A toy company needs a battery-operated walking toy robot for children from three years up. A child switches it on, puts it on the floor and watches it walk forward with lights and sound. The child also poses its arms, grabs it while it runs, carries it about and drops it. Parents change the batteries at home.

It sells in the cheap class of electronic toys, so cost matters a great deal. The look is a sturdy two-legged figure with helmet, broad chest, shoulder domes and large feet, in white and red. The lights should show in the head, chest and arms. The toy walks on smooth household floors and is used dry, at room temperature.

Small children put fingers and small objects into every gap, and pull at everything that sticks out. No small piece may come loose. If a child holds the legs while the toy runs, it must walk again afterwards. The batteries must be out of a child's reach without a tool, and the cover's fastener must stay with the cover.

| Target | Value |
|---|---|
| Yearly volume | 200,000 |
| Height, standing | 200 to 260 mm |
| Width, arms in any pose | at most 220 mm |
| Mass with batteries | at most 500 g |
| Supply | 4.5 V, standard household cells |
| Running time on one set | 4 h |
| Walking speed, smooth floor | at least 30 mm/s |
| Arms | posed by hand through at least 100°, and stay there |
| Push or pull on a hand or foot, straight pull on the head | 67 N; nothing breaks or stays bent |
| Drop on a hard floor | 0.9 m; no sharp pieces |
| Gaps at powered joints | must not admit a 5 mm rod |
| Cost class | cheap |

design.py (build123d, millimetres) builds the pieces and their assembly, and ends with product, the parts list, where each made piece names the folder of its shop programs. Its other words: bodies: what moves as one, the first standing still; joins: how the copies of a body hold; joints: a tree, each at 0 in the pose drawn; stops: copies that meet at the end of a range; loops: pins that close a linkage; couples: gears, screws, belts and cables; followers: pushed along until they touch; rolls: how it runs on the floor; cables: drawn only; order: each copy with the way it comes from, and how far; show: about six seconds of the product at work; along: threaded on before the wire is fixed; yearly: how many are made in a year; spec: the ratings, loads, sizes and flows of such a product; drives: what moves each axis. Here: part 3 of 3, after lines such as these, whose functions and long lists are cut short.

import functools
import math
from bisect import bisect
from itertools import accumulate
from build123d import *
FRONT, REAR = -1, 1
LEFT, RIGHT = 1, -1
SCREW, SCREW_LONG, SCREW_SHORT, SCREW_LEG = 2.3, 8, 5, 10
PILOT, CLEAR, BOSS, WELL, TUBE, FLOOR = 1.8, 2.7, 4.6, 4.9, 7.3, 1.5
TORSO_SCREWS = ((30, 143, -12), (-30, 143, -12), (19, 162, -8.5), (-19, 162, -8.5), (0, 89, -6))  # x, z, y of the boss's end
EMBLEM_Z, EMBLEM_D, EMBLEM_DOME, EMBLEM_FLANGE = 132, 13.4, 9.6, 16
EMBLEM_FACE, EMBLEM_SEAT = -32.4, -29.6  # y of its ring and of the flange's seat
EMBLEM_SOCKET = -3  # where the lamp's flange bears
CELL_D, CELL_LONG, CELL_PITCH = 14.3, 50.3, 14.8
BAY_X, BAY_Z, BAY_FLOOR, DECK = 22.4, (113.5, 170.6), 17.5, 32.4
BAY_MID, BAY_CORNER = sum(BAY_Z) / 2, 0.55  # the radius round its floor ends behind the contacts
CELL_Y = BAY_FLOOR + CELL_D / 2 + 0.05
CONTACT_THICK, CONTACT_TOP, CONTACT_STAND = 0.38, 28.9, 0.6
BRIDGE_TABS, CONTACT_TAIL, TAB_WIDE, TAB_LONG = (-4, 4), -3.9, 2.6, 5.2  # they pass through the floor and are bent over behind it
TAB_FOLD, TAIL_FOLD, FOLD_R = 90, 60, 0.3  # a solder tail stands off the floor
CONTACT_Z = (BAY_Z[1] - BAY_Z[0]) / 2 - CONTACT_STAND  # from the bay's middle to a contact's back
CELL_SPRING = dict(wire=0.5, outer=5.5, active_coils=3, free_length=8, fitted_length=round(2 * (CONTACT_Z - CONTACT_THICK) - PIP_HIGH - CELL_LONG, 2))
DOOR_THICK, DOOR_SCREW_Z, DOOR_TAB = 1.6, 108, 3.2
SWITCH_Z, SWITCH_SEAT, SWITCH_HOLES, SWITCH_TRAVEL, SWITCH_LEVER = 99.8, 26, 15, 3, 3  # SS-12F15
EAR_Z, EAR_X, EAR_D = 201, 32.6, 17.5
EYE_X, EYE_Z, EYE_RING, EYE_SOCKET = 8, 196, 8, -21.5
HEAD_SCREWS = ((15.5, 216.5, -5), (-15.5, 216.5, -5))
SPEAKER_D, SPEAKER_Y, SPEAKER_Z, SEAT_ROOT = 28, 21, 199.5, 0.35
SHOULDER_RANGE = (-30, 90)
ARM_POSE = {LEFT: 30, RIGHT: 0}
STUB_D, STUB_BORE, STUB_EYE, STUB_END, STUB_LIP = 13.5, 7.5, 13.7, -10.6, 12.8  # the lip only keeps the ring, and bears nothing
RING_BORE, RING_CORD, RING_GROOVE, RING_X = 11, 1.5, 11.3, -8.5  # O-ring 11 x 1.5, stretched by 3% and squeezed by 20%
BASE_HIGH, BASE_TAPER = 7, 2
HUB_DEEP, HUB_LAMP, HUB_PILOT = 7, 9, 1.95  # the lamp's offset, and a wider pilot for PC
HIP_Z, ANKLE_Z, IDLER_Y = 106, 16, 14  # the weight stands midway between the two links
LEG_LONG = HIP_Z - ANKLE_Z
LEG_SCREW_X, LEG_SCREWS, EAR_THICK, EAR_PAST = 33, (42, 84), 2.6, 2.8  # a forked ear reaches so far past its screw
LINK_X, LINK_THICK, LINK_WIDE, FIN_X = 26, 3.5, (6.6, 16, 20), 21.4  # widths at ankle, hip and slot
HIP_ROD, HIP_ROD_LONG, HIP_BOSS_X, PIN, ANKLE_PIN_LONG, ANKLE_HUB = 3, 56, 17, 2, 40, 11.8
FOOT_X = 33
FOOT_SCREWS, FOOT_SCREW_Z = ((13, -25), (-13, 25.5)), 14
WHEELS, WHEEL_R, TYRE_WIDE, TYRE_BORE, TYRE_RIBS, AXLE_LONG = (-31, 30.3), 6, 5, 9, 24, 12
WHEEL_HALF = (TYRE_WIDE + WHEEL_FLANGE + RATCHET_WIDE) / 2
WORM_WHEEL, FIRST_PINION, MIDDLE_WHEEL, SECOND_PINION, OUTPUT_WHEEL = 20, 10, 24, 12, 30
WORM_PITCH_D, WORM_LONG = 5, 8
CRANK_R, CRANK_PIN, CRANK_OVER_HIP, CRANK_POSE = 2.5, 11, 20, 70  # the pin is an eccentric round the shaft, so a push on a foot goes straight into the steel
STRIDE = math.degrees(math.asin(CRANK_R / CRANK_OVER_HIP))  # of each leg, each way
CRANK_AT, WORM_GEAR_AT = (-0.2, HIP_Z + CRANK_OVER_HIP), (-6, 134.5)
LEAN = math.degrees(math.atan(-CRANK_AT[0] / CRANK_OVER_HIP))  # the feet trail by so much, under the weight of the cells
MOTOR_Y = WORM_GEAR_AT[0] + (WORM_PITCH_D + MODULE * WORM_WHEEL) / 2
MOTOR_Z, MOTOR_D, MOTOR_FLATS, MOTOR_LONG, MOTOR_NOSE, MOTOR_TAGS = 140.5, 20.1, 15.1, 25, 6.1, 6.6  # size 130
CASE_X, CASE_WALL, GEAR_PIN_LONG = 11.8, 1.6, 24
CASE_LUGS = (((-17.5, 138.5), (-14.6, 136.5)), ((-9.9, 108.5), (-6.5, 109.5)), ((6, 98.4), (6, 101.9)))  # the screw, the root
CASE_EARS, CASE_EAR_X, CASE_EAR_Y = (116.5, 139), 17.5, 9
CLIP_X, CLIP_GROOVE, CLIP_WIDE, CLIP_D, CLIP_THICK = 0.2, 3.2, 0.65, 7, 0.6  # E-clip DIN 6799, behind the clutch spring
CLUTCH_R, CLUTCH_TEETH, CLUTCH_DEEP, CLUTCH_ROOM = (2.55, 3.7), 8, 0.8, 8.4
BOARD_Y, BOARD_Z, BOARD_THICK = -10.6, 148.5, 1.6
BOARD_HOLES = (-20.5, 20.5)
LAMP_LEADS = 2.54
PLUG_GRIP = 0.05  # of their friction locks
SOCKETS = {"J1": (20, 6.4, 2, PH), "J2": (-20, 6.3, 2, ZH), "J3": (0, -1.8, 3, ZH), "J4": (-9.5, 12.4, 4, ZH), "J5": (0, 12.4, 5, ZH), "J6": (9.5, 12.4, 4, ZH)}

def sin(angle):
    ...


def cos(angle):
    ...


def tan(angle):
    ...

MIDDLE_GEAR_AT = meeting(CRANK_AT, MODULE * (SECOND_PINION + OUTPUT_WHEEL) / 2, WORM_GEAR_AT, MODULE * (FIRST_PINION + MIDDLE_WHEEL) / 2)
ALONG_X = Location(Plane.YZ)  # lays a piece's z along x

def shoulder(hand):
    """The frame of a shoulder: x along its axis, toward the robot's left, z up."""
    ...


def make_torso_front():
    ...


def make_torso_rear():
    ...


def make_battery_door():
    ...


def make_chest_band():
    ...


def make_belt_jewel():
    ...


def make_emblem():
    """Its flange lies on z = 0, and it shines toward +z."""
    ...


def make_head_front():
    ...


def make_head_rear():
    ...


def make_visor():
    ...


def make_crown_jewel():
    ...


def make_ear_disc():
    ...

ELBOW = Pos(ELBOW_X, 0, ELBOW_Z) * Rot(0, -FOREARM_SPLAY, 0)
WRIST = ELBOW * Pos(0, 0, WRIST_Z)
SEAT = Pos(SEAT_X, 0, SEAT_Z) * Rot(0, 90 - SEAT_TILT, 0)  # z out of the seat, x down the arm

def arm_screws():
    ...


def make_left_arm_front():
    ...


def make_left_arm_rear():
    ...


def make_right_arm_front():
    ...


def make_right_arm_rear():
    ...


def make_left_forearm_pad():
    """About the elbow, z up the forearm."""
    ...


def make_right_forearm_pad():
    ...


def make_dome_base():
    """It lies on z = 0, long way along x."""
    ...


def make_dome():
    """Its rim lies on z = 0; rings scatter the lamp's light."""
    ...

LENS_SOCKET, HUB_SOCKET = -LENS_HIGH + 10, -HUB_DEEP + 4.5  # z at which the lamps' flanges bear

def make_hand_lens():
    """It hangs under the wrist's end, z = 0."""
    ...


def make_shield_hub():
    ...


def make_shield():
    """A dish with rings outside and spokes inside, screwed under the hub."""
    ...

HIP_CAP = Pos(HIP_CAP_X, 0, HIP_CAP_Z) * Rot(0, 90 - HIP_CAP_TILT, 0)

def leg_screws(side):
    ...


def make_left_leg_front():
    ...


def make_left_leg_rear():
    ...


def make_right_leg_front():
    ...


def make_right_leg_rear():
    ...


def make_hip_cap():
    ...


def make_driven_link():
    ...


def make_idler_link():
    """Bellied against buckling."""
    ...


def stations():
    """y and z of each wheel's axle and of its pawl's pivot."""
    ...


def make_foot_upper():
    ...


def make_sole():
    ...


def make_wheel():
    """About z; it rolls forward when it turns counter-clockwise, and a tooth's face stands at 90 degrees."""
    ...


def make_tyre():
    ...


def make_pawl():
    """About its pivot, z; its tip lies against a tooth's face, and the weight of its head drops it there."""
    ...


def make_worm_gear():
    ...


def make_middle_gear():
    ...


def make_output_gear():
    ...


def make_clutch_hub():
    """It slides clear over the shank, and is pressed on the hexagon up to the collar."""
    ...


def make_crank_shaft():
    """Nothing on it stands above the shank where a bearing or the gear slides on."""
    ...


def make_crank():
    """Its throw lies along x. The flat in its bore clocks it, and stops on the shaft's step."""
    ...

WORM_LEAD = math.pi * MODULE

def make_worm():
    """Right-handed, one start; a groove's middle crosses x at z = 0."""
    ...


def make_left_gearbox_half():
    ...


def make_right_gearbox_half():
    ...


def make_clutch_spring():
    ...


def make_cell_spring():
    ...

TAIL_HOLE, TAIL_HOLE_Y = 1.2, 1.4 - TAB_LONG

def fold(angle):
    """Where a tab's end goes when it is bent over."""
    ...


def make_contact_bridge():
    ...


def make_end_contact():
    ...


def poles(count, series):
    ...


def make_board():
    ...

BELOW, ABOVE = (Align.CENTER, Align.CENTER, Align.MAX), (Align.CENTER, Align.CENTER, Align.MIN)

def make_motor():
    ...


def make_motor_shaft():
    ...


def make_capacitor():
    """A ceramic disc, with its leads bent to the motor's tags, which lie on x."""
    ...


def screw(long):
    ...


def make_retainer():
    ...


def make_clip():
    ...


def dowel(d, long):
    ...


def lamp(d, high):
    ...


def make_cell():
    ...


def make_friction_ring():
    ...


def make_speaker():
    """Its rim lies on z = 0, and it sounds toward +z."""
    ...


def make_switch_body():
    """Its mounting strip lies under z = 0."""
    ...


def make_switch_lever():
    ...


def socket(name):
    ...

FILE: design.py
def plug(name):
    count, series = SOCKETS[name][2:]
    wide, deep = 2 * (poles(count, series)[-1] + series["ends"]), series["deep"]
    with BuildPart() as p:
        with Locations((0, -series["aside"], 1.2)):
            Box(wide - 1 + PLUG_GRIP, deep - 1, series["mated"] - 1.2, align=ABOVE)
            with Locations((0, deep / 2 - 0.35)):
                Box(1.1, 0.6, series["mated"] - 1.2, align=ABOVE)
        with Locations((0, -series["aside"], series["high"])):
            Box(wide, deep - 1, series["mated"] - series["high"], align=ABOVE)
    return p.part


# ---------------------------------------------------------------- the pose

def crank_angle(hand):
    """From +y toward +z."""
    return CRANK_POSE + 90 * (1 - hand)


def crank_pin(hand):
    return CRANK_AT[0] + CRANK_R * cos(crank_angle(hand)), CRANK_AT[1] + CRANK_R * sin(crank_angle(hand))


def swing(hand):
    """How far that leg is turned about x."""
    y, z = crank_pin(hand)
    return -math.degrees(math.atan2(y, z - HIP_Z))


def flip(hand):
    return Rot(0, 0, 90 * (1 - hand))


def link_at(hand, y=0):
    return Pos(0, y, HIP_Z) * Rot(swing(hand), 0, 0) * flip(hand)


def leg_at(hand):
    return Pos(0, 0, HIP_Z) * Rot(swing(hand), 0, 0) * Pos(0, 0, -HIP_Z)


def foot_at(hand):
    return Pos(hand * FOOT_X, LEG_LONG * sin(swing(hand)), LEG_LONG * (1 - cos(swing(hand))))


def arm_at(hand):
    return shoulder(hand) * Rot(-ARM_POSE[hand], 0, 0)


def on_arm(hand, place):
    """The place of a symmetric piece on either arm."""
    return arm_at(hand) * flip(hand) * place


def on_x(at, x=0.0, turn=0.0):
    return Pos(x, *at) * ALONG_X * Rot(0, 0, turn)


def meshing(a, teeth_a, turn_a, b, teeth_b):
    """The turn of gear b that puts it in mesh with gear a."""
    line = math.degrees(math.atan2(b[1] - a[1], b[0] - a[0]))
    return line + 180 + (180 - (turn_a - line) * teeth_a) / teeth_b


OUTPUT_TURN = CRANK_POSE + 180 / CLUTCH_TEETH
MIDDLE_TURN = meshing(CRANK_AT, OUTPUT_WHEEL, OUTPUT_TURN, MIDDLE_GEAR_AT, SECOND_PINION)
WORM_GEAR_TURN = meshing(MIDDLE_GEAR_AT, MIDDLE_WHEEL, MIDDLE_TURN, WORM_GEAR_AT, FIRST_PINION)
WORM_Z = MOTOR_Z - 1.8 - WORM_LONG / 2
WORM_TURN = 270 - WORM_GEAR_TURN * WORM_WHEEL + 360 * (WORM_Z - WORM_GEAR_AT[1]) / WORM_LEAD

HANDS, NAME = (LEFT, RIGHT), {LEFT: "left", RIGHT: "right"}
FORWARD, BACKWARD = Rot(90, 0, 0), Rot(-90, 0, 0)  # a piece's z toward the front, toward the rear
DOWN = Rot(180, 0, 0)
MOTOR_AT = Pos(0, MOTOR_Y, MOTOR_Z) * DOWN
TAGS_Z = MOTOR_Z + MOTOR_LONG + 2.5
BOARD_AT = Pos(0, BOARD_Y, BOARD_Z) * FORWARD
SWITCH_AT = Pos(0, SWITCH_SEAT, SWITCH_Z) * BACKWARD
SPEAKER_AT = Pos(0, SPEAKER_Y, SPEAKER_Z) * BACKWARD * Rot(0, 0, 180)
EMBLEM_AT = Pos(0, EMBLEM_SEAT, EMBLEM_Z) * FORWARD
BAY_ENDS = (Pos(0, 0, BAY_MID), Pos(0, 0, BAY_MID) * Rot(0, 180, 0))  # the upper, the lower
CONTACT_AT = Pos(0, BAY_FLOOR, CONTACT_Z - CONTACT_THICK)
CELLS = [BAY_ENDS[end] * Pos(x, CELL_Y, CONTACT_Z - CONTACT_THICK) * DOWN for end, x in ((0, -CELL_PITCH), (1, 0), (0, CELL_PITCH))]  # at their springs' feet
EYE_LAMPS = [Pos(x, EYE_SOCKET + 1, EYE_Z) * FORWARD for x in (EYE_X, -EYE_X)]
EMBLEM_LAMP = EMBLEM_AT * Pos(0, 0, EMBLEM_SOCKET - 1)
DOME_LAMP = SEAT * Pos(0, 0, -1) * Rot(0, 0, 90)
HAND_LAMP = {LEFT: WRIST * Pos(HUB_LAMP, 0, HUB_SOCKET + 1) * DOWN * Rot(0, 0, 90), RIGHT: WRIST * Pos(0, 0, LENS_SOCKET + 1) * DOWN * Rot(0, 0, 90)}
SOCKET_AT = {name: BOARD_AT * Pos(x, y, BOARD_THICK) for name, (x, y, _, _) in SOCKETS.items()}


def from_behind(x, z, y):
    return Pos(x, y + FLOOR, z) * BACKWARD


if __name__ == "__main__":
    long_screw, short_screw, leg_screw, small_lamp, large_lamp = screw(SCREW_LONG), screw(SCREW_SHORT), screw(SCREW_LEG), lamp(3, 5.16), lamp(5, 8.6)
    ear, cap, base, dome, ring = make_ear_disc(), make_hip_cap(), make_dome_base(), make_dome(), make_friction_ring()
    driven, idler, upper, sole, wheel, tyre, pawl, crank = make_driven_link(), make_idler_link(), make_foot_upper(), make_sole(), make_wheel(), make_tyre(), make_pawl(), make_crank()
    bridge, end_contact, cell_spring, cell = make_contact_bridge(), make_end_contact(), make_cell_spring(), make_cell()
    hip_rod, ankle_pin, axle, gear_pin = dowel(HIP_ROD, HIP_ROD_LONG), dowel(PIN, ANKLE_PIN_LONG), dowel(PIN, AXLE_LONG), dowel(PIN, GEAR_PIN_LONG)
    arm_socket, arm_plug = socket("J4"), plug("J4")
    assembly = Compound(children=[
        Location() * make_torso_rear(),  # Torso rear-1
        Location() * make_torso_front(),  # Torso front-1
        Location() * make_chest_band(),  # Chest band-1
        Location() * make_belt_jewel(),  # Belt jewel-1
        EMBLEM_AT * make_emblem(),  # Emblem-1
        EMBLEM_LAMP * small_lamp,  # Emblem lamp-1
        *[from_behind(*s) * long_screw for s in TORSO_SCREWS],  # Torso screw
        Location() * make_battery_door(),  # Battery door-1
        Pos(0, DECK + DOOR_THICK, DOOR_SCREW_Z) * BACKWARD * long_screw,  # Door screw-1
        Pos(0, DECK, DOOR_SCREW_Z) * BACKWARD * make_retainer(),  # Screw retainer-1
        *[end * Pos(-CELL_PITCH / 2, 0, 0) * CONTACT_AT * bridge for end in BAY_ENDS],  # Contact bridge
        *[end * Pos(CELL_PITCH, 0, 0) * CONTACT_AT * end_contact for end in BAY_ENDS],  # End contact
        *[place * cell_spring for place in CELLS],  # Cell spring
        *[place * Pos(0, 0, CELL_SPRING["fitted_length"]) * cell for place in CELLS],  # Cell
        SWITCH_AT * make_switch_body(),  # Switch body-1
        SWITCH_AT * make_switch_lever(),  # Switch lever-1
        *[SWITCH_AT * Pos(hand * SWITCH_HOLES / 2, 0, -0.5) * DOWN * short_screw for hand in HANDS],  # Switch screw
        BOARD_AT * make_board(),  # Board-1
        *[BOARD_AT * Pos(x, 0, BOARD_THICK) * long_screw for x in BOARD_HOLES],  # Board screw
        SOCKET_AT["J1"] * socket("J1"),  # Battery socket-1
        SOCKET_AT["J2"] * socket("J2"),  # Two-pole socket-1
        SOCKET_AT["J3"] * socket("J3"),  # Three-pole socket-1
        *[SOCKET_AT[name] * arm_socket for name in ("J4", "J6")],  # Four-pole socket
        SOCKET_AT["J5"] * socket("J5"),  # Five-pole socket-1
        SOCKET_AT["J1"] * plug("J1"),  # Battery plug-1
        SOCKET_AT["J2"] * plug("J2"),  # Two-pole plug-1
        SOCKET_AT["J3"] * plug("J3"),  # Three-pole plug-1
        *[SOCKET_AT[name] * arm_plug for name in ("J4", "J6")],  # Four-pole plug
        SOCKET_AT["J5"] * plug("J5"),  # Five-pole plug-1
        Location() * make_head_front(),  # Head front-1
        Location() * make_head_rear(),  # Head rear-1
        Location() * make_visor(),  # Visor-1
        Location() * make_crown_jewel(),  # Crown jewel-1
        *[flip(hand) * Pos(EAR_X, 0, EAR_Z) * Rot(0, 90, 0) * ear for hand in HANDS],  # Ear disc
        *[place * small_lamp for place in EYE_LAMPS],  # Eye lamp
        SPEAKER_AT * make_speaker(),  # Speaker-1
        *[from_behind(*s) * long_screw for s in HEAD_SCREWS],  # Head screw
        arm_at(LEFT) * make_left_arm_front(),  # Left arm front-1
        arm_at(LEFT) * make_left_arm_rear(),  # Left arm rear-1
        on_arm(LEFT, ELBOW) * make_left_forearm_pad(),  # Left forearm pad-1
        arm_at(RIGHT) * make_right_arm_front(),  # Right arm front-1
        arm_at(RIGHT) * make_right_arm_rear(),  # Right arm rear-1
        on_arm(RIGHT, ELBOW) * flip(RIGHT) * make_right_forearm_pad(),  # Right forearm pad-1
        *[arm_at(hand) * from_behind(hand * x, z, y) * long_screw for hand in HANDS for x, z, y in arm_screws()],  # Arm screw
        *[on_arm(hand, Pos(RING_X, 0, 0) * ALONG_X) * ring for hand in HANDS],  # Friction ring
        *[on_arm(hand, SEAT) * base for hand in HANDS],  # Dome base
        *[on_arm(hand, SEAT * Pos(0, 0, BASE_HIGH)) * dome for hand in HANDS],  # Dome
        *[on_arm(hand, DOME_LAMP) * large_lamp for hand in HANDS],  # Dome lamp
        *[on_arm(hand, HAND_LAMP[hand]) * large_lamp for hand in HANDS],  # Hand lamp
        on_arm(RIGHT, WRIST) * make_hand_lens(),  # Hand lens-1
        on_arm(LEFT, WRIST) * make_shield_hub(),  # Shield hub-1
        on_arm(LEFT, WRIST) * make_shield(),  # Shield-1
        on_arm(LEFT, WRIST * Pos(0, 0, -HUB_DEEP - FLOOR) * DOWN) * long_screw,  # Shield screw-1
        Location() * make_left_gearbox_half(),  # Left gearbox half-1
        Location() * make_right_gearbox_half(),  # Right gearbox half-1
        *[on_x(at, FLOOR) * long_screw for at, _ in CASE_LUGS],  # Gearbox screw
        *[Pos(hand * CASE_EAR_X, CASE_EAR_Y - EAR_THICK, z) * FORWARD * long_screw for hand in HANDS for z in CASE_EARS],  # Mounting screw
        MOTOR_AT * make_motor(),  # Motor-1
        MOTOR_AT * make_motor_shaft(),  # Motor shaft-1
        Pos(0, MOTOR_Y, TAGS_Z) * make_capacitor(),  # Motor capacitor-1
        Pos(0, MOTOR_Y, WORM_Z) * Rot(0, 0, WORM_TURN) * make_worm(),  # Worm-1
        on_x(WORM_GEAR_AT, 0, WORM_GEAR_TURN) * make_worm_gear(),  # Worm gear-1
        on_x(MIDDLE_GEAR_AT, 0, MIDDLE_TURN) * make_middle_gear(),  # Middle gear-1
        *[on_x(at, -GEAR_PIN_LONG / 2) * gear_pin for at in (WORM_GEAR_AT, MIDDLE_GEAR_AT)],  # Gear pin
        on_x(CRANK_AT, 0, OUTPUT_TURN) * make_output_gear(),  # Output gear-1
        on_x(CRANK_AT, 0, CRANK_POSE) * make_clutch_hub(),  # Clutch hub-1
        on_x(CRANK_AT, CLIP_X) * make_clutch_spring(),  # Clutch spring-1
        on_x(CRANK_AT, CLIP_X - CLIP_THICK) * make_clip(),  # Clutch clip-1
        on_x(CRANK_AT, 0, CRANK_POSE) * make_crank_shaft(),  # Crank shaft-1
        *[on_x(CRANK_AT, 0, crank_angle(hand)) * Rot(90 * (1 - hand), 0, 0) * crank for hand in HANDS],  # Crank
        *[on_x((y, HIP_Z), -HIP_ROD_LONG / 2) * hip_rod for y in (0, IDLER_Y)],  # Hip rod
        *[link_at(hand) * driven for hand in HANDS],  # Driven link
        *[link_at(hand, IDLER_Y) * idler for hand in HANDS],  # Idler link
        leg_at(LEFT) * make_left_leg_front(),  # Left leg front-1
        leg_at(LEFT) * make_left_leg_rear(),  # Left leg rear-1
        leg_at(RIGHT) * make_right_leg_front(),  # Right leg front-1
        leg_at(RIGHT) * make_right_leg_rear(),  # Right leg rear-1
        *[leg_at(hand) * flip(hand) * HIP_CAP * cap for hand in HANDS],  # Hip cap
        *[leg_at(hand) * from_behind(hand * x, z, y) * leg_screw for hand in HANDS for x, z, y in leg_screws(REAR)],  # Leg screw
        *[foot_at(hand) * sole for hand in HANDS],  # Sole
        *[foot_at(hand) * upper for hand in HANDS],  # Foot upper
        *[foot_at(hand) * Pos(x, y, FOOT_SCREW_Z - FLOOR) * DOWN * long_screw for hand in HANDS for x, y in FOOT_SCREWS],  # Foot screw
        *[foot_at(hand) * on_x((y, ANKLE_Z), -ANKLE_PIN_LONG / 2) * ankle_pin for hand in HANDS for y in (0, IDLER_Y)],  # Ankle pin
        *[foot_at(hand) * on_x(at, -AXLE_LONG / 2) * axle for hand in HANDS for at, _ in stations()],  # Axle
        *[foot_at(hand) * on_x(at) * wheel for hand in HANDS for at, _ in stations()],  # Wheel
        *[foot_at(hand) * on_x(at, 0.1 - WHEEL_HALF) * tyre for hand in HANDS for at, _ in stations()],  # Tyre
        *[foot_at(hand) * on_x(at) * pawl for hand in HANDS for _, at in stations()],  # Pawl
    ])


# ---------------------------------------------------------------- the product

def made(name, material, finish, **more):
    return {name: {"folder": name.lower().replace(" ", "_"), "material": material, "finish": finish, **more}}


def each(names, material, finish, **more):
    return {k: v for name in names for k, v in made(name, material, finish, **more).items()}


def bought(what, finish, material, grams):
    return {"bought": what, "finish": finish, "material": material, "grams": grams}


def copies(name, *numbers):
    return [f"{name}-{n}" for n in numbers]


WHITE, RED, DARK_RED, LIGHT_RED = "#f6f6f2 plastic", "#ee2a26 plastic", "#8e1220 translucent plastic", "#ef5a5c translucent plastic"
MOTOR = "small brushed DC motor 130, 6 V, 12500 rpm, with knurled shaft"
SWITCH = "slide switch SPDT SS-12F15, 0.5 A 50 V, lever 8"

pieces = {
    **each(["Torso front", "Torso rear", "Battery door", "Head front", "Head rear", "Foot upper", "Sole", "Driven link", "Idler link",
            *(f"{hand} {limb} {side}" for hand in ("Left", "Right") for limb in ("arm", "leg") for side in ("front", "rear"))], "ABS", WHITE),
    **each(["Chest band", "Belt jewel", "Crown jewel", "Ear disc", "Hip cap", "Dome base", "Left forearm pad", "Right forearm pad"], "ABS", RED),
    **each(["Dome", "Shield", "Shield hub"], "PC", LIGHT_RED), **made("Hand lens", "PC", "clear"),  # they meet the floor in a fall
    **made("Emblem", "PC", "#e02a30 translucent plastic"), **made("Visor", "PC", DARK_RED),
    **each(["Left gearbox half", "Right gearbox half"], "ABS", "light grey plastic"),
    **each(["Worm", "Middle gear", "Clutch hub", "Crank", "Wheel"], "acetal (POM)", "#ecebe2 plastic"),
    **each(["Worm gear", "Output gear", "Pawl"], "PA6", "#e6dfc4 plastic"),
    **made("Tyre", "TPE", "dark grey rubber"),
    **made("Crank shaft", "cold-heading steel C10C", "zinc steel"),
    **each(["Clutch spring", "Cell spring"], "spring steel", "nickel"),
    **each(["Contact bridge", "End contact"], "steel DC01", "nickel", set=True),  # stiff plates: the coil springs press
    **made("Board", "FR4", "green"),
    **{f"{name} screw": {"bought": f"TAPPING {SCREW}x{SCREW_LONG}"} for name in ("Torso", "Door", "Board", "Head", "Arm", "Shield", "Gearbox", "Mounting", "Foot")},
    "Leg screw": {"bought": f"TAPPING {SCREW}x{SCREW_LEG}"},
    "Switch screw": {"bought": f"TAPPING {SCREW}x{SCREW_SHORT}"},
    "Screw retainer": bought("nylon retaining washer for 2.3 screws, 1.7 x 4.4 x 0.5", "white plastic", "PA66", 0.01),
    "Hip rod": bought(f"toy axle {HIP_ROD} x {HIP_ROD_LONG}, hard-drawn spring steel wire, nickel plated", "nickel", "spring steel", 3.3),
    "Ankle pin": bought(f"toy axle {PIN} x {ANKLE_PIN_LONG}, hard-drawn spring steel wire, nickel plated", "nickel", "spring steel", 1),
    "Axle": {"bought": f"ISO2338 {PIN}x{AXLE_LONG}"},
    "Gear pin": {"bought": f"ISO2338 {PIN}x{GEAR_PIN_LONG}"},
    "Clutch clip": {"bought": f"DIN6799 {CLIP_GROOVE}"},
    "Friction ring": {"bought": f"ORING {RING_BORE}x{RING_CORD}"},
    "Cell": {"bought": "CELL AA", "grams": 23},  # alkaline
    "Eye lamp": {"bought": "LED 3"}, "Emblem lamp": {"bought": "LED 3"}, "Dome lamp": {"bought": "LED 5"}, "Hand lamp": {"bought": "LED 5"},
    "Motor": bought(MOTOR, "zinc steel", "steel", 16.6), "Motor shaft": bought(MOTOR, "steel", "steel", 0.27),
    "Motor capacitor": bought("ceramic disc capacitor 100 nF 50 V", "orange plastic", "ceramic", 0.15),
    "Speaker": bought("toy speaker with mylar cone, 28 across, 32 ohm, 0.5 W", "zinc steel", "zinc steel", 5.5),
    "Switch body": bought(SWITCH, "zinc steel", "zinc steel", 0.8), "Switch lever": bought(SWITCH, "black plastic", "pom", 0.1),
    "Battery socket": bought("socket JST B2B-PH-K-S, 2 A", "white plastic", "PA66", 0.13), "Battery plug": bought("plug JST PHR-2, 2 A", "white plastic", "PA66", 0.1),
    "Two-pole socket": bought("socket JST B2B-ZR, 1 A", "white plastic", "PA66", 0.08), "Two-pole plug": bought("plug JST ZHR-2, 1 A", "white plastic", "PA66", 0.05),
    "Three-pole socket": bought("socket JST B3B-ZR, 1 A", "white plastic", "PA66", 0.11), "Three-pole plug": bought("plug JST ZHR-3, 1 A", "white plastic", "PA66", 0.07),
    "Four-pole socket": bought("socket JST B4B-ZR, 1 A", "white plastic", "PA66", 0.14), "Four-pole plug": bought("plug JST ZHR-4, 1 A", "white plastic", "PA66", 0.09),
    "Five-pole socket": bought("socket JST B5B-ZR, 1 A", "white plastic", "PA66", 0.17), "Five-pole plug": bought("plug JST ZHR-5, 1 A", "white plastic", "PA66", 0.11),
}

X, Y, Z = Vector(1, 0, 0), Vector(0, 1, 0), Vector(0, 0, 1)


def xyz(v):
    return [round(c, 3) + 0.0 for c in Vector(v)]


def spot(place, *point):
    return (place * Pos(*point)).position


def aim(place, way):
    return spot(place, *way) - place.position


def hinge(name, on, moves, at, axis=X, **more):
    return {"name": name, "type": "hinge", "on": on, "moves": moves, "at": xyz(at), "axis": xyz(axis), **more}


def put(names, way=None, travel=30, **more):
    return {"put": [names] if isinstance(names, str) else names, **({} if way is None else {"from": xyz(way), "travel": travel}), **more}


def group(name, *steps):
    return {"group": name, "steps": list(steps)}


bodies = {
    "body": ["Torso rear-1"],
    "crank": ["Crank shaft-1", "Clutch hub-1", "Output gear-1", "Clutch spring-1", "Clutch clip-1", "Crank-1", "Crank-2"],  # the output gear slips on the shaft above 48 mN m
    "middle gear": ["Middle gear-1"], "worm gear": ["Worm gear-1"], "rotor": ["Motor shaft-1", "Worm-1"], "switch lever": ["Switch lever-1"],
}

joints = [
    hinge("crank", "body", "crank", (0, *CRANK_AT)),
    hinge("middle gear", "body", "middle gear", (0, *MIDDLE_GEAR_AT)),
    hinge("worm gear", "body", "worm gear", (0, *WORM_GEAR_AT)),
    hinge("rotor", "body", "rotor", (0, MOTOR_Y, MOTOR_Z), Z),
    {"name": "switch", "type": "slide", "on": "body", "moves": "switch lever", "at": xyz(SWITCH_AT.position), "axis": xyz(X), "range": [0, SWITCH_TRAVEL], "holds_by": ["Switch body-1", "Switch lever-1"]},
]
couples = [
    {"follows": "middle gear", "drive": "crank", "ratio": -OUTPUT_WHEEL / SECOND_PINION, "between": ["Middle gear-1", "Output gear-1"]},
    {"follows": "worm gear", "drive": "middle gear", "ratio": -MIDDLE_WHEEL / FIRST_PINION, "between": ["Worm gear-1", "Middle gear-1"]},
    {"follows": "rotor", "drive": "worm gear", "ratio": -WORM_WHEEL, "between": ["Worm-1", "Worm gear-1"]},
]
sockets = ["Battery socket-1", "Two-pole socket-1", "Three-pole socket-1", *copies("Four-pole socket", 1, 2), "Five-pole socket-1"]
plugs = [name.replace("socket", "plug") for name in sockets]
stops = [{"joint": "switch", "at": end, "between": ["Switch lever-1", "Switch body-1"]} for end in (0, SWITCH_TRAVEL)]
joins = [
    *([name, "Torso front-1", "glue"] for name in ("Chest band-1", "Belt jewel-1", "Emblem-1")),
    ["Visor-1", "Head front-1", "glue"], ["Crown jewel-1", "Head front-1", "glue"], ["Speaker-1", "Head rear-1", "glue"],
    ["Emblem lamp-1", "Emblem-1", "glue"], ["Eye lamp-1", "Visor-1", "glue"], ["Eye lamp-2", "Visor-1", "glue"],
    ["Worm-1", "Motor shaft-1", "press"], *([name, "Crank shaft-1", "press"] for name in ("Clutch hub-1", "Crank-1", "Crank-2")),
    *([f"{name}-{k}", "Torso rear-1", "stake"] for name in ("Contact bridge", "End contact") for k in (1, 2)),  # their tabs are bent over behind the bay's floor
    ["Motor capacitor-1", "Motor-1", "solder"],
    ["Screw retainer-1", "Door screw-1", "press"],  # it sits in the thread
    ["Cell spring-1", "Contact bridge-1", "solder"], ["Cell spring-2", "Contact bridge-2", "solder"], ["Cell spring-3", "End contact-1", "solder"],
    *([name, "Board-1", "solder"] for name in sockets),
    *([*mates, "press"] for mates in zip(plugs, sockets)),  # friction locks, which pull apart by hand
]
loops, followers, wheels, limb_steps = [], [], [], []

for k, hand in enumerate(HANDS, 1):
    side, both = NAME[hand], (2 * k - 1, 2 * k)
    leg, idler_body, foot, arm, Side = f"{side} leg", f"{side} idler", f"{side} foot", f"{side} arm", side.title()
    arm_fixings = copies("Arm screw", *range(3 * k - 2, 3 * k + 1))
    hand_pieces = ["Shield hub-1", "Shield-1", "Shield screw-1"] if hand == LEFT else ["Hand lens-1"]
    bodies[leg] = [f"Driven link-{k}", f"{Side} leg front-1", f"{Side} leg rear-1", f"Hip cap-{k}", *copies("Leg screw", *both)]
    bodies[idler_body] = [f"Idler link-{k}"]
    bodies[foot] = [f"Sole-{k}", f"Foot upper-{k}", *(c for name in ("Foot screw", "Ankle pin", "Axle") for c in copies(name, *both))]
    bodies[arm] = [f"{Side} arm front-1", f"{Side} arm rear-1", f"{Side} forearm pad-1", *arm_fixings, *hand_pieces,
                   *(f"{name}-{k}" for name in ("Friction ring", "Dome base", "Dome", "Dome lamp", "Hand lamp"))]
    hip = [round(LEAN + end - swing(hand), 2) for end in (-STRIDE, STRIDE)]  # the crank ends it, not a stop
    lift = [end - ARM_POSE[hand] for end in SHOULDER_RANGE]
    joints += [
        hinge(f"{side} hip", "body", leg, (hand * LINK_X, 0, HIP_Z), range=hip),
        hinge(f"{side} idler", "body", idler_body, (hand * LINK_X, IDLER_Y, HIP_Z), range=hip),
        hinge(f"{side} ankle", leg, foot, spot(foot_at(hand), 0, 0, ANKLE_Z), range=[-hip[1], -hip[0]]),
        hinge(f"{side} shoulder", "body", arm, shoulder(hand).position, aim(shoulder(hand), -X), range=lift, holds_by=[f"Friction ring-{k}", "Torso front-1"]),
    ]
    stops += [{"joint": f"{side} shoulder", "at": lift[0], "between": [f"{Side} arm rear-1", "Torso rear-1"]},
              {"joint": f"{side} shoulder", "at": lift[1], "between": [f"{Side} arm front-1", "Torso front-1"]}]
    loops += [{"type": "slot", "between": [leg, "crank"], "at": xyz((hand * LINK_X, *crank_pin(hand))), "axis": xyz(X), "along": xyz(aim(leg_at(hand), Z))},
              {"between": [idler_body, foot], "at": xyz(spot(foot_at(hand), 0, IDLER_Y, ANKLE_Z)), "axis": xyz(X)}]
    joins += [[f"Dome-{k}", f"Dome base-{k}", "glue"], [f"Dome lamp-{k}", f"Dome base-{k}", "glue"], [f"Hand lamp-{k}", hand_pieces[0], "glue"], [f"{Side} forearm pad-1", f"{Side} arm front-1", "glue"]]
    for n, end, (axle_at, pawl_at) in zip(both, ("front", "rear"), stations()):
        roller, catch = f"{side} {end} wheel", f"{side} {end} pawl"
        bodies[roller], bodies[catch] = [f"Wheel-{n}", f"Tyre-{n}"], [f"Pawl-{n}"]
        joints += [hinge(roller, foot, roller, spot(foot_at(hand), 0, *axle_at)), hinge(catch, foot, catch, spot(foot_at(hand), 0, *pawl_at), range=[-16, 1])]
        followers.append({"joint": catch, "between": [f"Pawl-{n}", f"Wheel-{n}"], "toward": 1})
        wheels.append([roller, f"Tyre-{n}"])
        joins.append([f"Tyre-{n}", f"Wheel-{n}", "press"])  # it is stretched on
        limb_steps.append(group(roller, put(f"Wheel-{n}"), put(f"Tyre-{n}", -X, 10), put(f"Axle-{n}", X, 15)))

    back, up, seat, wrist = aim(leg_at(hand), Y), aim(leg_at(hand), Z), aim(on_arm(hand, SEAT), Z), aim(on_arm(hand, WRIST), Z)
    arm_back = aim(arm_at(hand), Y)
    limb_steps += [
        group(leg, put(f"Sole-{k}"), put(f"@{side} front wheel", Z), put(f"@{side} rear wheel", Z), put(copies("Pawl", *both), Z),
              put([f"Driven link-{k}", f"Idler link-{k}"], Z), put(copies("Ankle pin", *both), X, 45), put(f"{Side} leg front-1", -back), put(f"Hip cap-{k}", back),
              put(f"{Side} leg rear-1", back, 40), put(copies("Leg screw", *both), back), put(f"Foot upper-{k}", path=[xyz(Z * 4), xyz(up * 130)]), put(copies("Foot screw", *both), -Z)),
        group(f"{side} dome", put(f"Dome base-{k}"), put(f"Dome lamp-{k}", -seat), put(f"Dome-{k}", seat)),
        group(f"{side} hand", put(hand_pieces[0]), put(f"Hand lamp-{k}", wrist), *(put(name, -wrist) for name in hand_pieces[1:])),
        group(arm, put(f"{Side} arm front-1"), put(f"@{side} dome", arm_back, 50), put(f"@{side} hand", arm_back, 50), put(f"{Side} arm rear-1", arm_back, 40),
              put(arm_fixings, arm_back), put(f"{Side} forearm pad-1", aim(on_arm(hand, ELBOW), X)), put(f"Friction ring-{k}", aim(arm_at(hand), X * -hand), 10)),
    ]

order = [  # gears, crank shaft and cranks are greased; pawls and friction rings stay dry
    group("motor", put(["Motor-1", "Motor shaft-1"]), put("Worm-1", -Z), put("Motor capacitor-1", Z)),
    group("crank shaft", put("Crank shaft-1"), *(put(name, -X, 45) for name in ("Clutch hub-1", "Output gear-1", "Clutch spring-1")), put("Clutch clip-1", -Y, 10)),
    *limb_steps,
    group("chassis", put("Right gearbox half-1"), put(copies("Gear pin", 1, 2), X), put("Worm gear-1", X), put("@motor", X), put("Middle gear-1", X), put("@crank shaft", X, 45),
          put("Left gearbox half-1", X), put(copies("Gearbox screw", 1, 2, 3), X), put("Crank-1", X), put("Crank-2", -X), put(copies("Hip rod", 1, 2), X, 60),
          put("@left leg", X), put("@right leg", -X)),
    group("head back", put("Head rear-1"), put("Speaker-1", -Y, 40)),
    group("head", put("Head front-1"), put("Visor-1", Y, 40), put(copies("Eye lamp", 1, 2), Y, 40), put("Crown jewel-1", -Y), put(copies("Ear disc", 1, 2), Y),
          put("@head back", Y), put(copies("Head screw", 1, 2), Y, 40)),
    group("chest", put("Torso front-1"), put("Emblem-1", Y, 40), put("Emblem lamp-1", Y, 40), put(["Chest band-1", "Belt jewel-1"], -Y)),
    group("board", put("Board-1"), put(sockets, -Y, 10)),
    group("upper bridge", put("Contact bridge-1"), put("Cell spring-1", -Z, 10)),
    group("lower bridge", put("Contact bridge-2"), put("Cell spring-2", Z, 10)),
    group("minus contact", put("End contact-1"), put("Cell spring-3", -Z, 10)),
    group("door", put("Battery door-1"), put("Screw retainer-1", -Y, 10)),
    put("Torso rear-1"),
    *(put(name, Y) for name in ("@upper bridge", "@lower bridge", "@minus contact", "End contact-2")),
    put(["Switch body-1", "Switch lever-1"], -Y, 50), put(copies("Switch screw", 1, 2), -Y, 50),
    put("@chassis", -Y, 80), put(copies("Mounting screw", 1, 2, 3, 4), -Y, 40),
    put("@board", -Y), put(copies("Board screw", 1, 2), -Y),
    put("@head", -Y, 60), put("@left arm", -Y, 60), put("@right arm", -Y, 60),
    put(plugs, -Y, 10),
    put("@chest", -Y, 60), put(copies("Torso screw", 1, 2, 3, 4, 5), Y, 60),
    put(copies("Cell", 1, 2, 3), Y),
    put("@door", turn={"at": [0, DECK, BAY_Z[1] + 2], "axis": xyz(X), "angle": 4}, path=[[0, 0.15, -2.2], [0, 20, 0]]), put("Door screw-1", Y),
]

WIRE, WIRE_BEND = 0.8, 2.6  # stranded copper in PVC, 30 AWG, good for 1 A


def wire(colour, *corners):
    """A lead through corners, each a point on the body or (body, point), with every corner rounded."""
    owners, points = zip(*((c[0], Vector(c[1])) if isinstance(c, tuple) and len(c) == 2 else ("body", Vector(c)) for c in corners))
    ways = [(b - a).normalized() for a, b in zip(points, points[1:])]
    through = [[owners[0], xyz(points[0]), xyz(ways[0])]]
    for owner, point, before, after in zip(owners[1:], points[1:], ways, ways[1:]):
        back = WIRE_BEND * tan(max(before.get_angle(after), 20) / 2)
        through += [[owner, xyz(point - before * back), xyz(before)], [owner, xyz(point + after * back), xyz(after)]]
    return {"d": WIRE, "finish": f"{colour} plastic", "through": [*through, [owners[-1], xyz(points[-1]), xyz(ways[-1])]]}


def from_plug(name, pin):
    """Where a lead leaves its plug, and its first corner."""
    count, series = SOCKETS[name][2:]
    return [spot(SOCKET_AT[name], poles(count, series)[pin - 1], -series["aside"], series["mated"] + out) for out in (0, WIRE_BEND + 0.1)]


def under_board(x, y):
    return [(x, -20.7, 143.1), (x, y, 143.1)]


def arm_wires(hand):
    """Two leads to the dome's lamp and two to the hand's, through the shoulder's stub."""
    arm, leads = f"{NAME[hand]} arm", []

    def local(place, *point):
        return arm, spot(on_arm(hand, place), *point)

    for pin in range(1, 5):
        across, lift = (0.5, -0.5)[pin % 2], 0.45 * (pin - 2.5)
        way = [*from_plug("J6" if hand == LEFT else "J4", pin), (hand * 17, -20.6, 157.6 + lift), (hand * 20.5, -20, 157.8 + lift), (hand * (24.2 + across), -15, 159.2 + lift)]
        way.append(spot(shoulder(hand), hand * (STUB_END - 1.4 + across), across, lift))
        if pin > 2:
            way.append(local(DOME_LAMP, across * LAMP_LEADS, 0, -4))
        else:
            way += [local(Pos(), 2, across, -1.5), local(SEAT, 4.5, across, -4.4), local(SEAT, 15, across, -4.4), local(ELBOW, -1, across, 0), local(ELBOW, 6.5, across, -15), local(ELBOW, 7, across, -43)]
            way += [local(HAND_LAMP[hand], -across * LAMP_LEADS, 0, z) for z in (-12, -4)]
        leads.append(wire(("black", "yellow", "black", "orange")[pin - 1], *way))
    return leads


def to_head(pin):
    start, corner = from_plug("J5", pin)
    return [start, corner, corner + Z * 1.9 * WIRE_BEND, (start.X, -2.2, 168.8), (start.X, -2.2, 185)]


def on_lamp(place, lead, *point):
    return spot(place * Pos(lead * LAMP_LEADS / 2, 0, 0), *point)


def to_emblem(pin, lead):
    """A loop in the belly makes it 100 long, so that the chest can lie beside the back while its plug is put in."""
    start, _ = from_plug("J3", pin)
    y, x, low, high = -23.6 + lead / 2, 10.5 - lead / 2, 120.5, 141 + lead / 2
    loop = [(start.X, y, start.Z), (x + 1, y, start.Z), (x + 1, y, low), (-x, y, low), (-x, y, high)]
    return [start, *loop, on_lamp(EMBLEM_LAMP, lead, 0, high - EMBLEM_Z, -3.4), on_lamp(EMBLEM_LAMP, lead, 0, 0.25, -3.4)]


PLUS_TAIL, MINUS_TAIL = (spot(end * Pos(CELL_PITCH, 0, 0) * CONTACT_AT * fold(TAIL_FOLD), CONTACT_TAIL, TAIL_HOLE_Y, CONTACT_THICK) for end in BAY_ENDS[::-1])

# Supply: one rail of 4.5 V and 1 A at most, from three AA cells through the slide switch, which is the stop, to J1, the fuse F1 and Q2,
# which blocks reversed cells. Motor, 0.15 A walking and 0.4 A on the clutch: transistor Q1 with diode D1, by J2. Speaker, 0.14 A: transistor Q3, by J5.
# Lamps, 5 to 8 mA each: the chip's outputs through resistors, by J3 (emblem), J4 (right arm), J5 (eyes) and J6 (left arm). There are no brakes, encoders or sensors.
# The middle way of the plugs for J3 and J5 is empty.
cables = [
    wire("red", PLUS_TAIL, (-13.2, 12.6, 114.6), (-13.2, 14.4, 110.8), (-13, 19.4, 109), (-13, 19.4, 102), (-9, 16.9, SWITCH_Z), (-3, 16.9, SWITCH_Z), spot(SWITCH_AT, 0, 0, -7.9)),
    wire("red", *from_plug("J1", 1), *under_board(12.9, 13.2), (13, 13.2, 111), (13, 19.4, 109.5), (13, 19.4, 102), (9, 17.4, SWITCH_Z), spot(SWITCH_AT, 3.25, 0, -7.3)),
    wire("black", *from_plug("J1", 2), *under_board(13.9, 13.7), (13.9, 13.7, 160), MINUS_TAIL),
    wire("red", *from_plug("J2", 1), *under_board(-13.9, MOTOR_Y), (-13.9, MOTOR_Y, TAGS_Z), (-MOTOR_TAGS - 0.2, MOTOR_Y, TAGS_Z)),
    wire("blue", *from_plug("J2", 2), *under_board(-12.9, -0.6), (-12.9, -0.6, TAGS_Z + 1.3), (2, -0.6, TAGS_Z + 1.3), (MOTOR_TAGS - 0.2, MOTOR_Y - 0.8, TAGS_Z + 0.3)),
    *(wire(colour, *to_emblem(pin, lead)) for colour, pin, lead in (("yellow", 1, -1), ("black", 3, 1))),
    *(wire(colour, *to_head(pin), on_lamp(EYE_LAMPS[1], lead, 0, 0, -10), on_lamp(EYE_LAMPS[1], lead, 0, 0, -4)) for colour, pin, lead in (("yellow", 1, -1), ("black", 2, 1))),
    *(wire(colour, *(on_lamp(eye, lead, 0, lead * up, -3.4) for eye, up in ((EYE_LAMPS[1], 0.25), (EYE_LAMPS[1], 4), (EYE_LAMPS[0], 4), (EYE_LAMPS[0], 0.25)))) for colour, lead in (("yellow", -1), ("black", 1))),
    *(wire("white", *to_head(pin), *(spot(SPEAKER_AT, x, -8.9, z) for z in (-10, -3.9))) for pin, x in ((4, 1.5), (5, -1.5))),
    *arm_wires(LEFT), *arm_wires(RIGHT),
]

STEP = 38  # walked in a turn of the crank: two strokes of 22.5, less the play of links and ratchets

product = {
    "name": "Walking toy robot",
    "yearly": 200000,
    "pieces": pieces,
    "bodies": bodies,
    "joins": joins,
    "joints": joints,
    "stops": stops,
    "loops": loops,
    "couples": couples,
    "followers": followers,
    "drives": [{"joint": "crank", "by": ["Motor-1", "Motor shaft-1"], "rated": 0.029, "peak": 0.048, "speed": 390}],  # 0.7 mN m through 120 to 1 at 35%; the clutch sets the peak
    "rolls": {"along": xyz(-Y), "wheels": wheels},  # the feet roll in turn, and only forward
    "cables": cables,
    "order": order,
    "show": [
        {"move": {"switch": SWITCH_TRAVEL}, "seconds": 0.3},
        {"light": True, "seconds": 0.5},
        {"move": {"crank": 1080, "roll": 3 * STEP}, "seconds": 2.8, "steady": True},
        {"move": {"left shoulder": 55, "right shoulder": 80}, "seconds": 1},
        {"move": {"crank": 1800, "roll": 5 * STEP}, "seconds": 1.9, "steady": True},
    ],
    "spec": {"grams": 430, "volts": 4.5, "run_hours": 4},  # mass with cells and running time are estimates
}
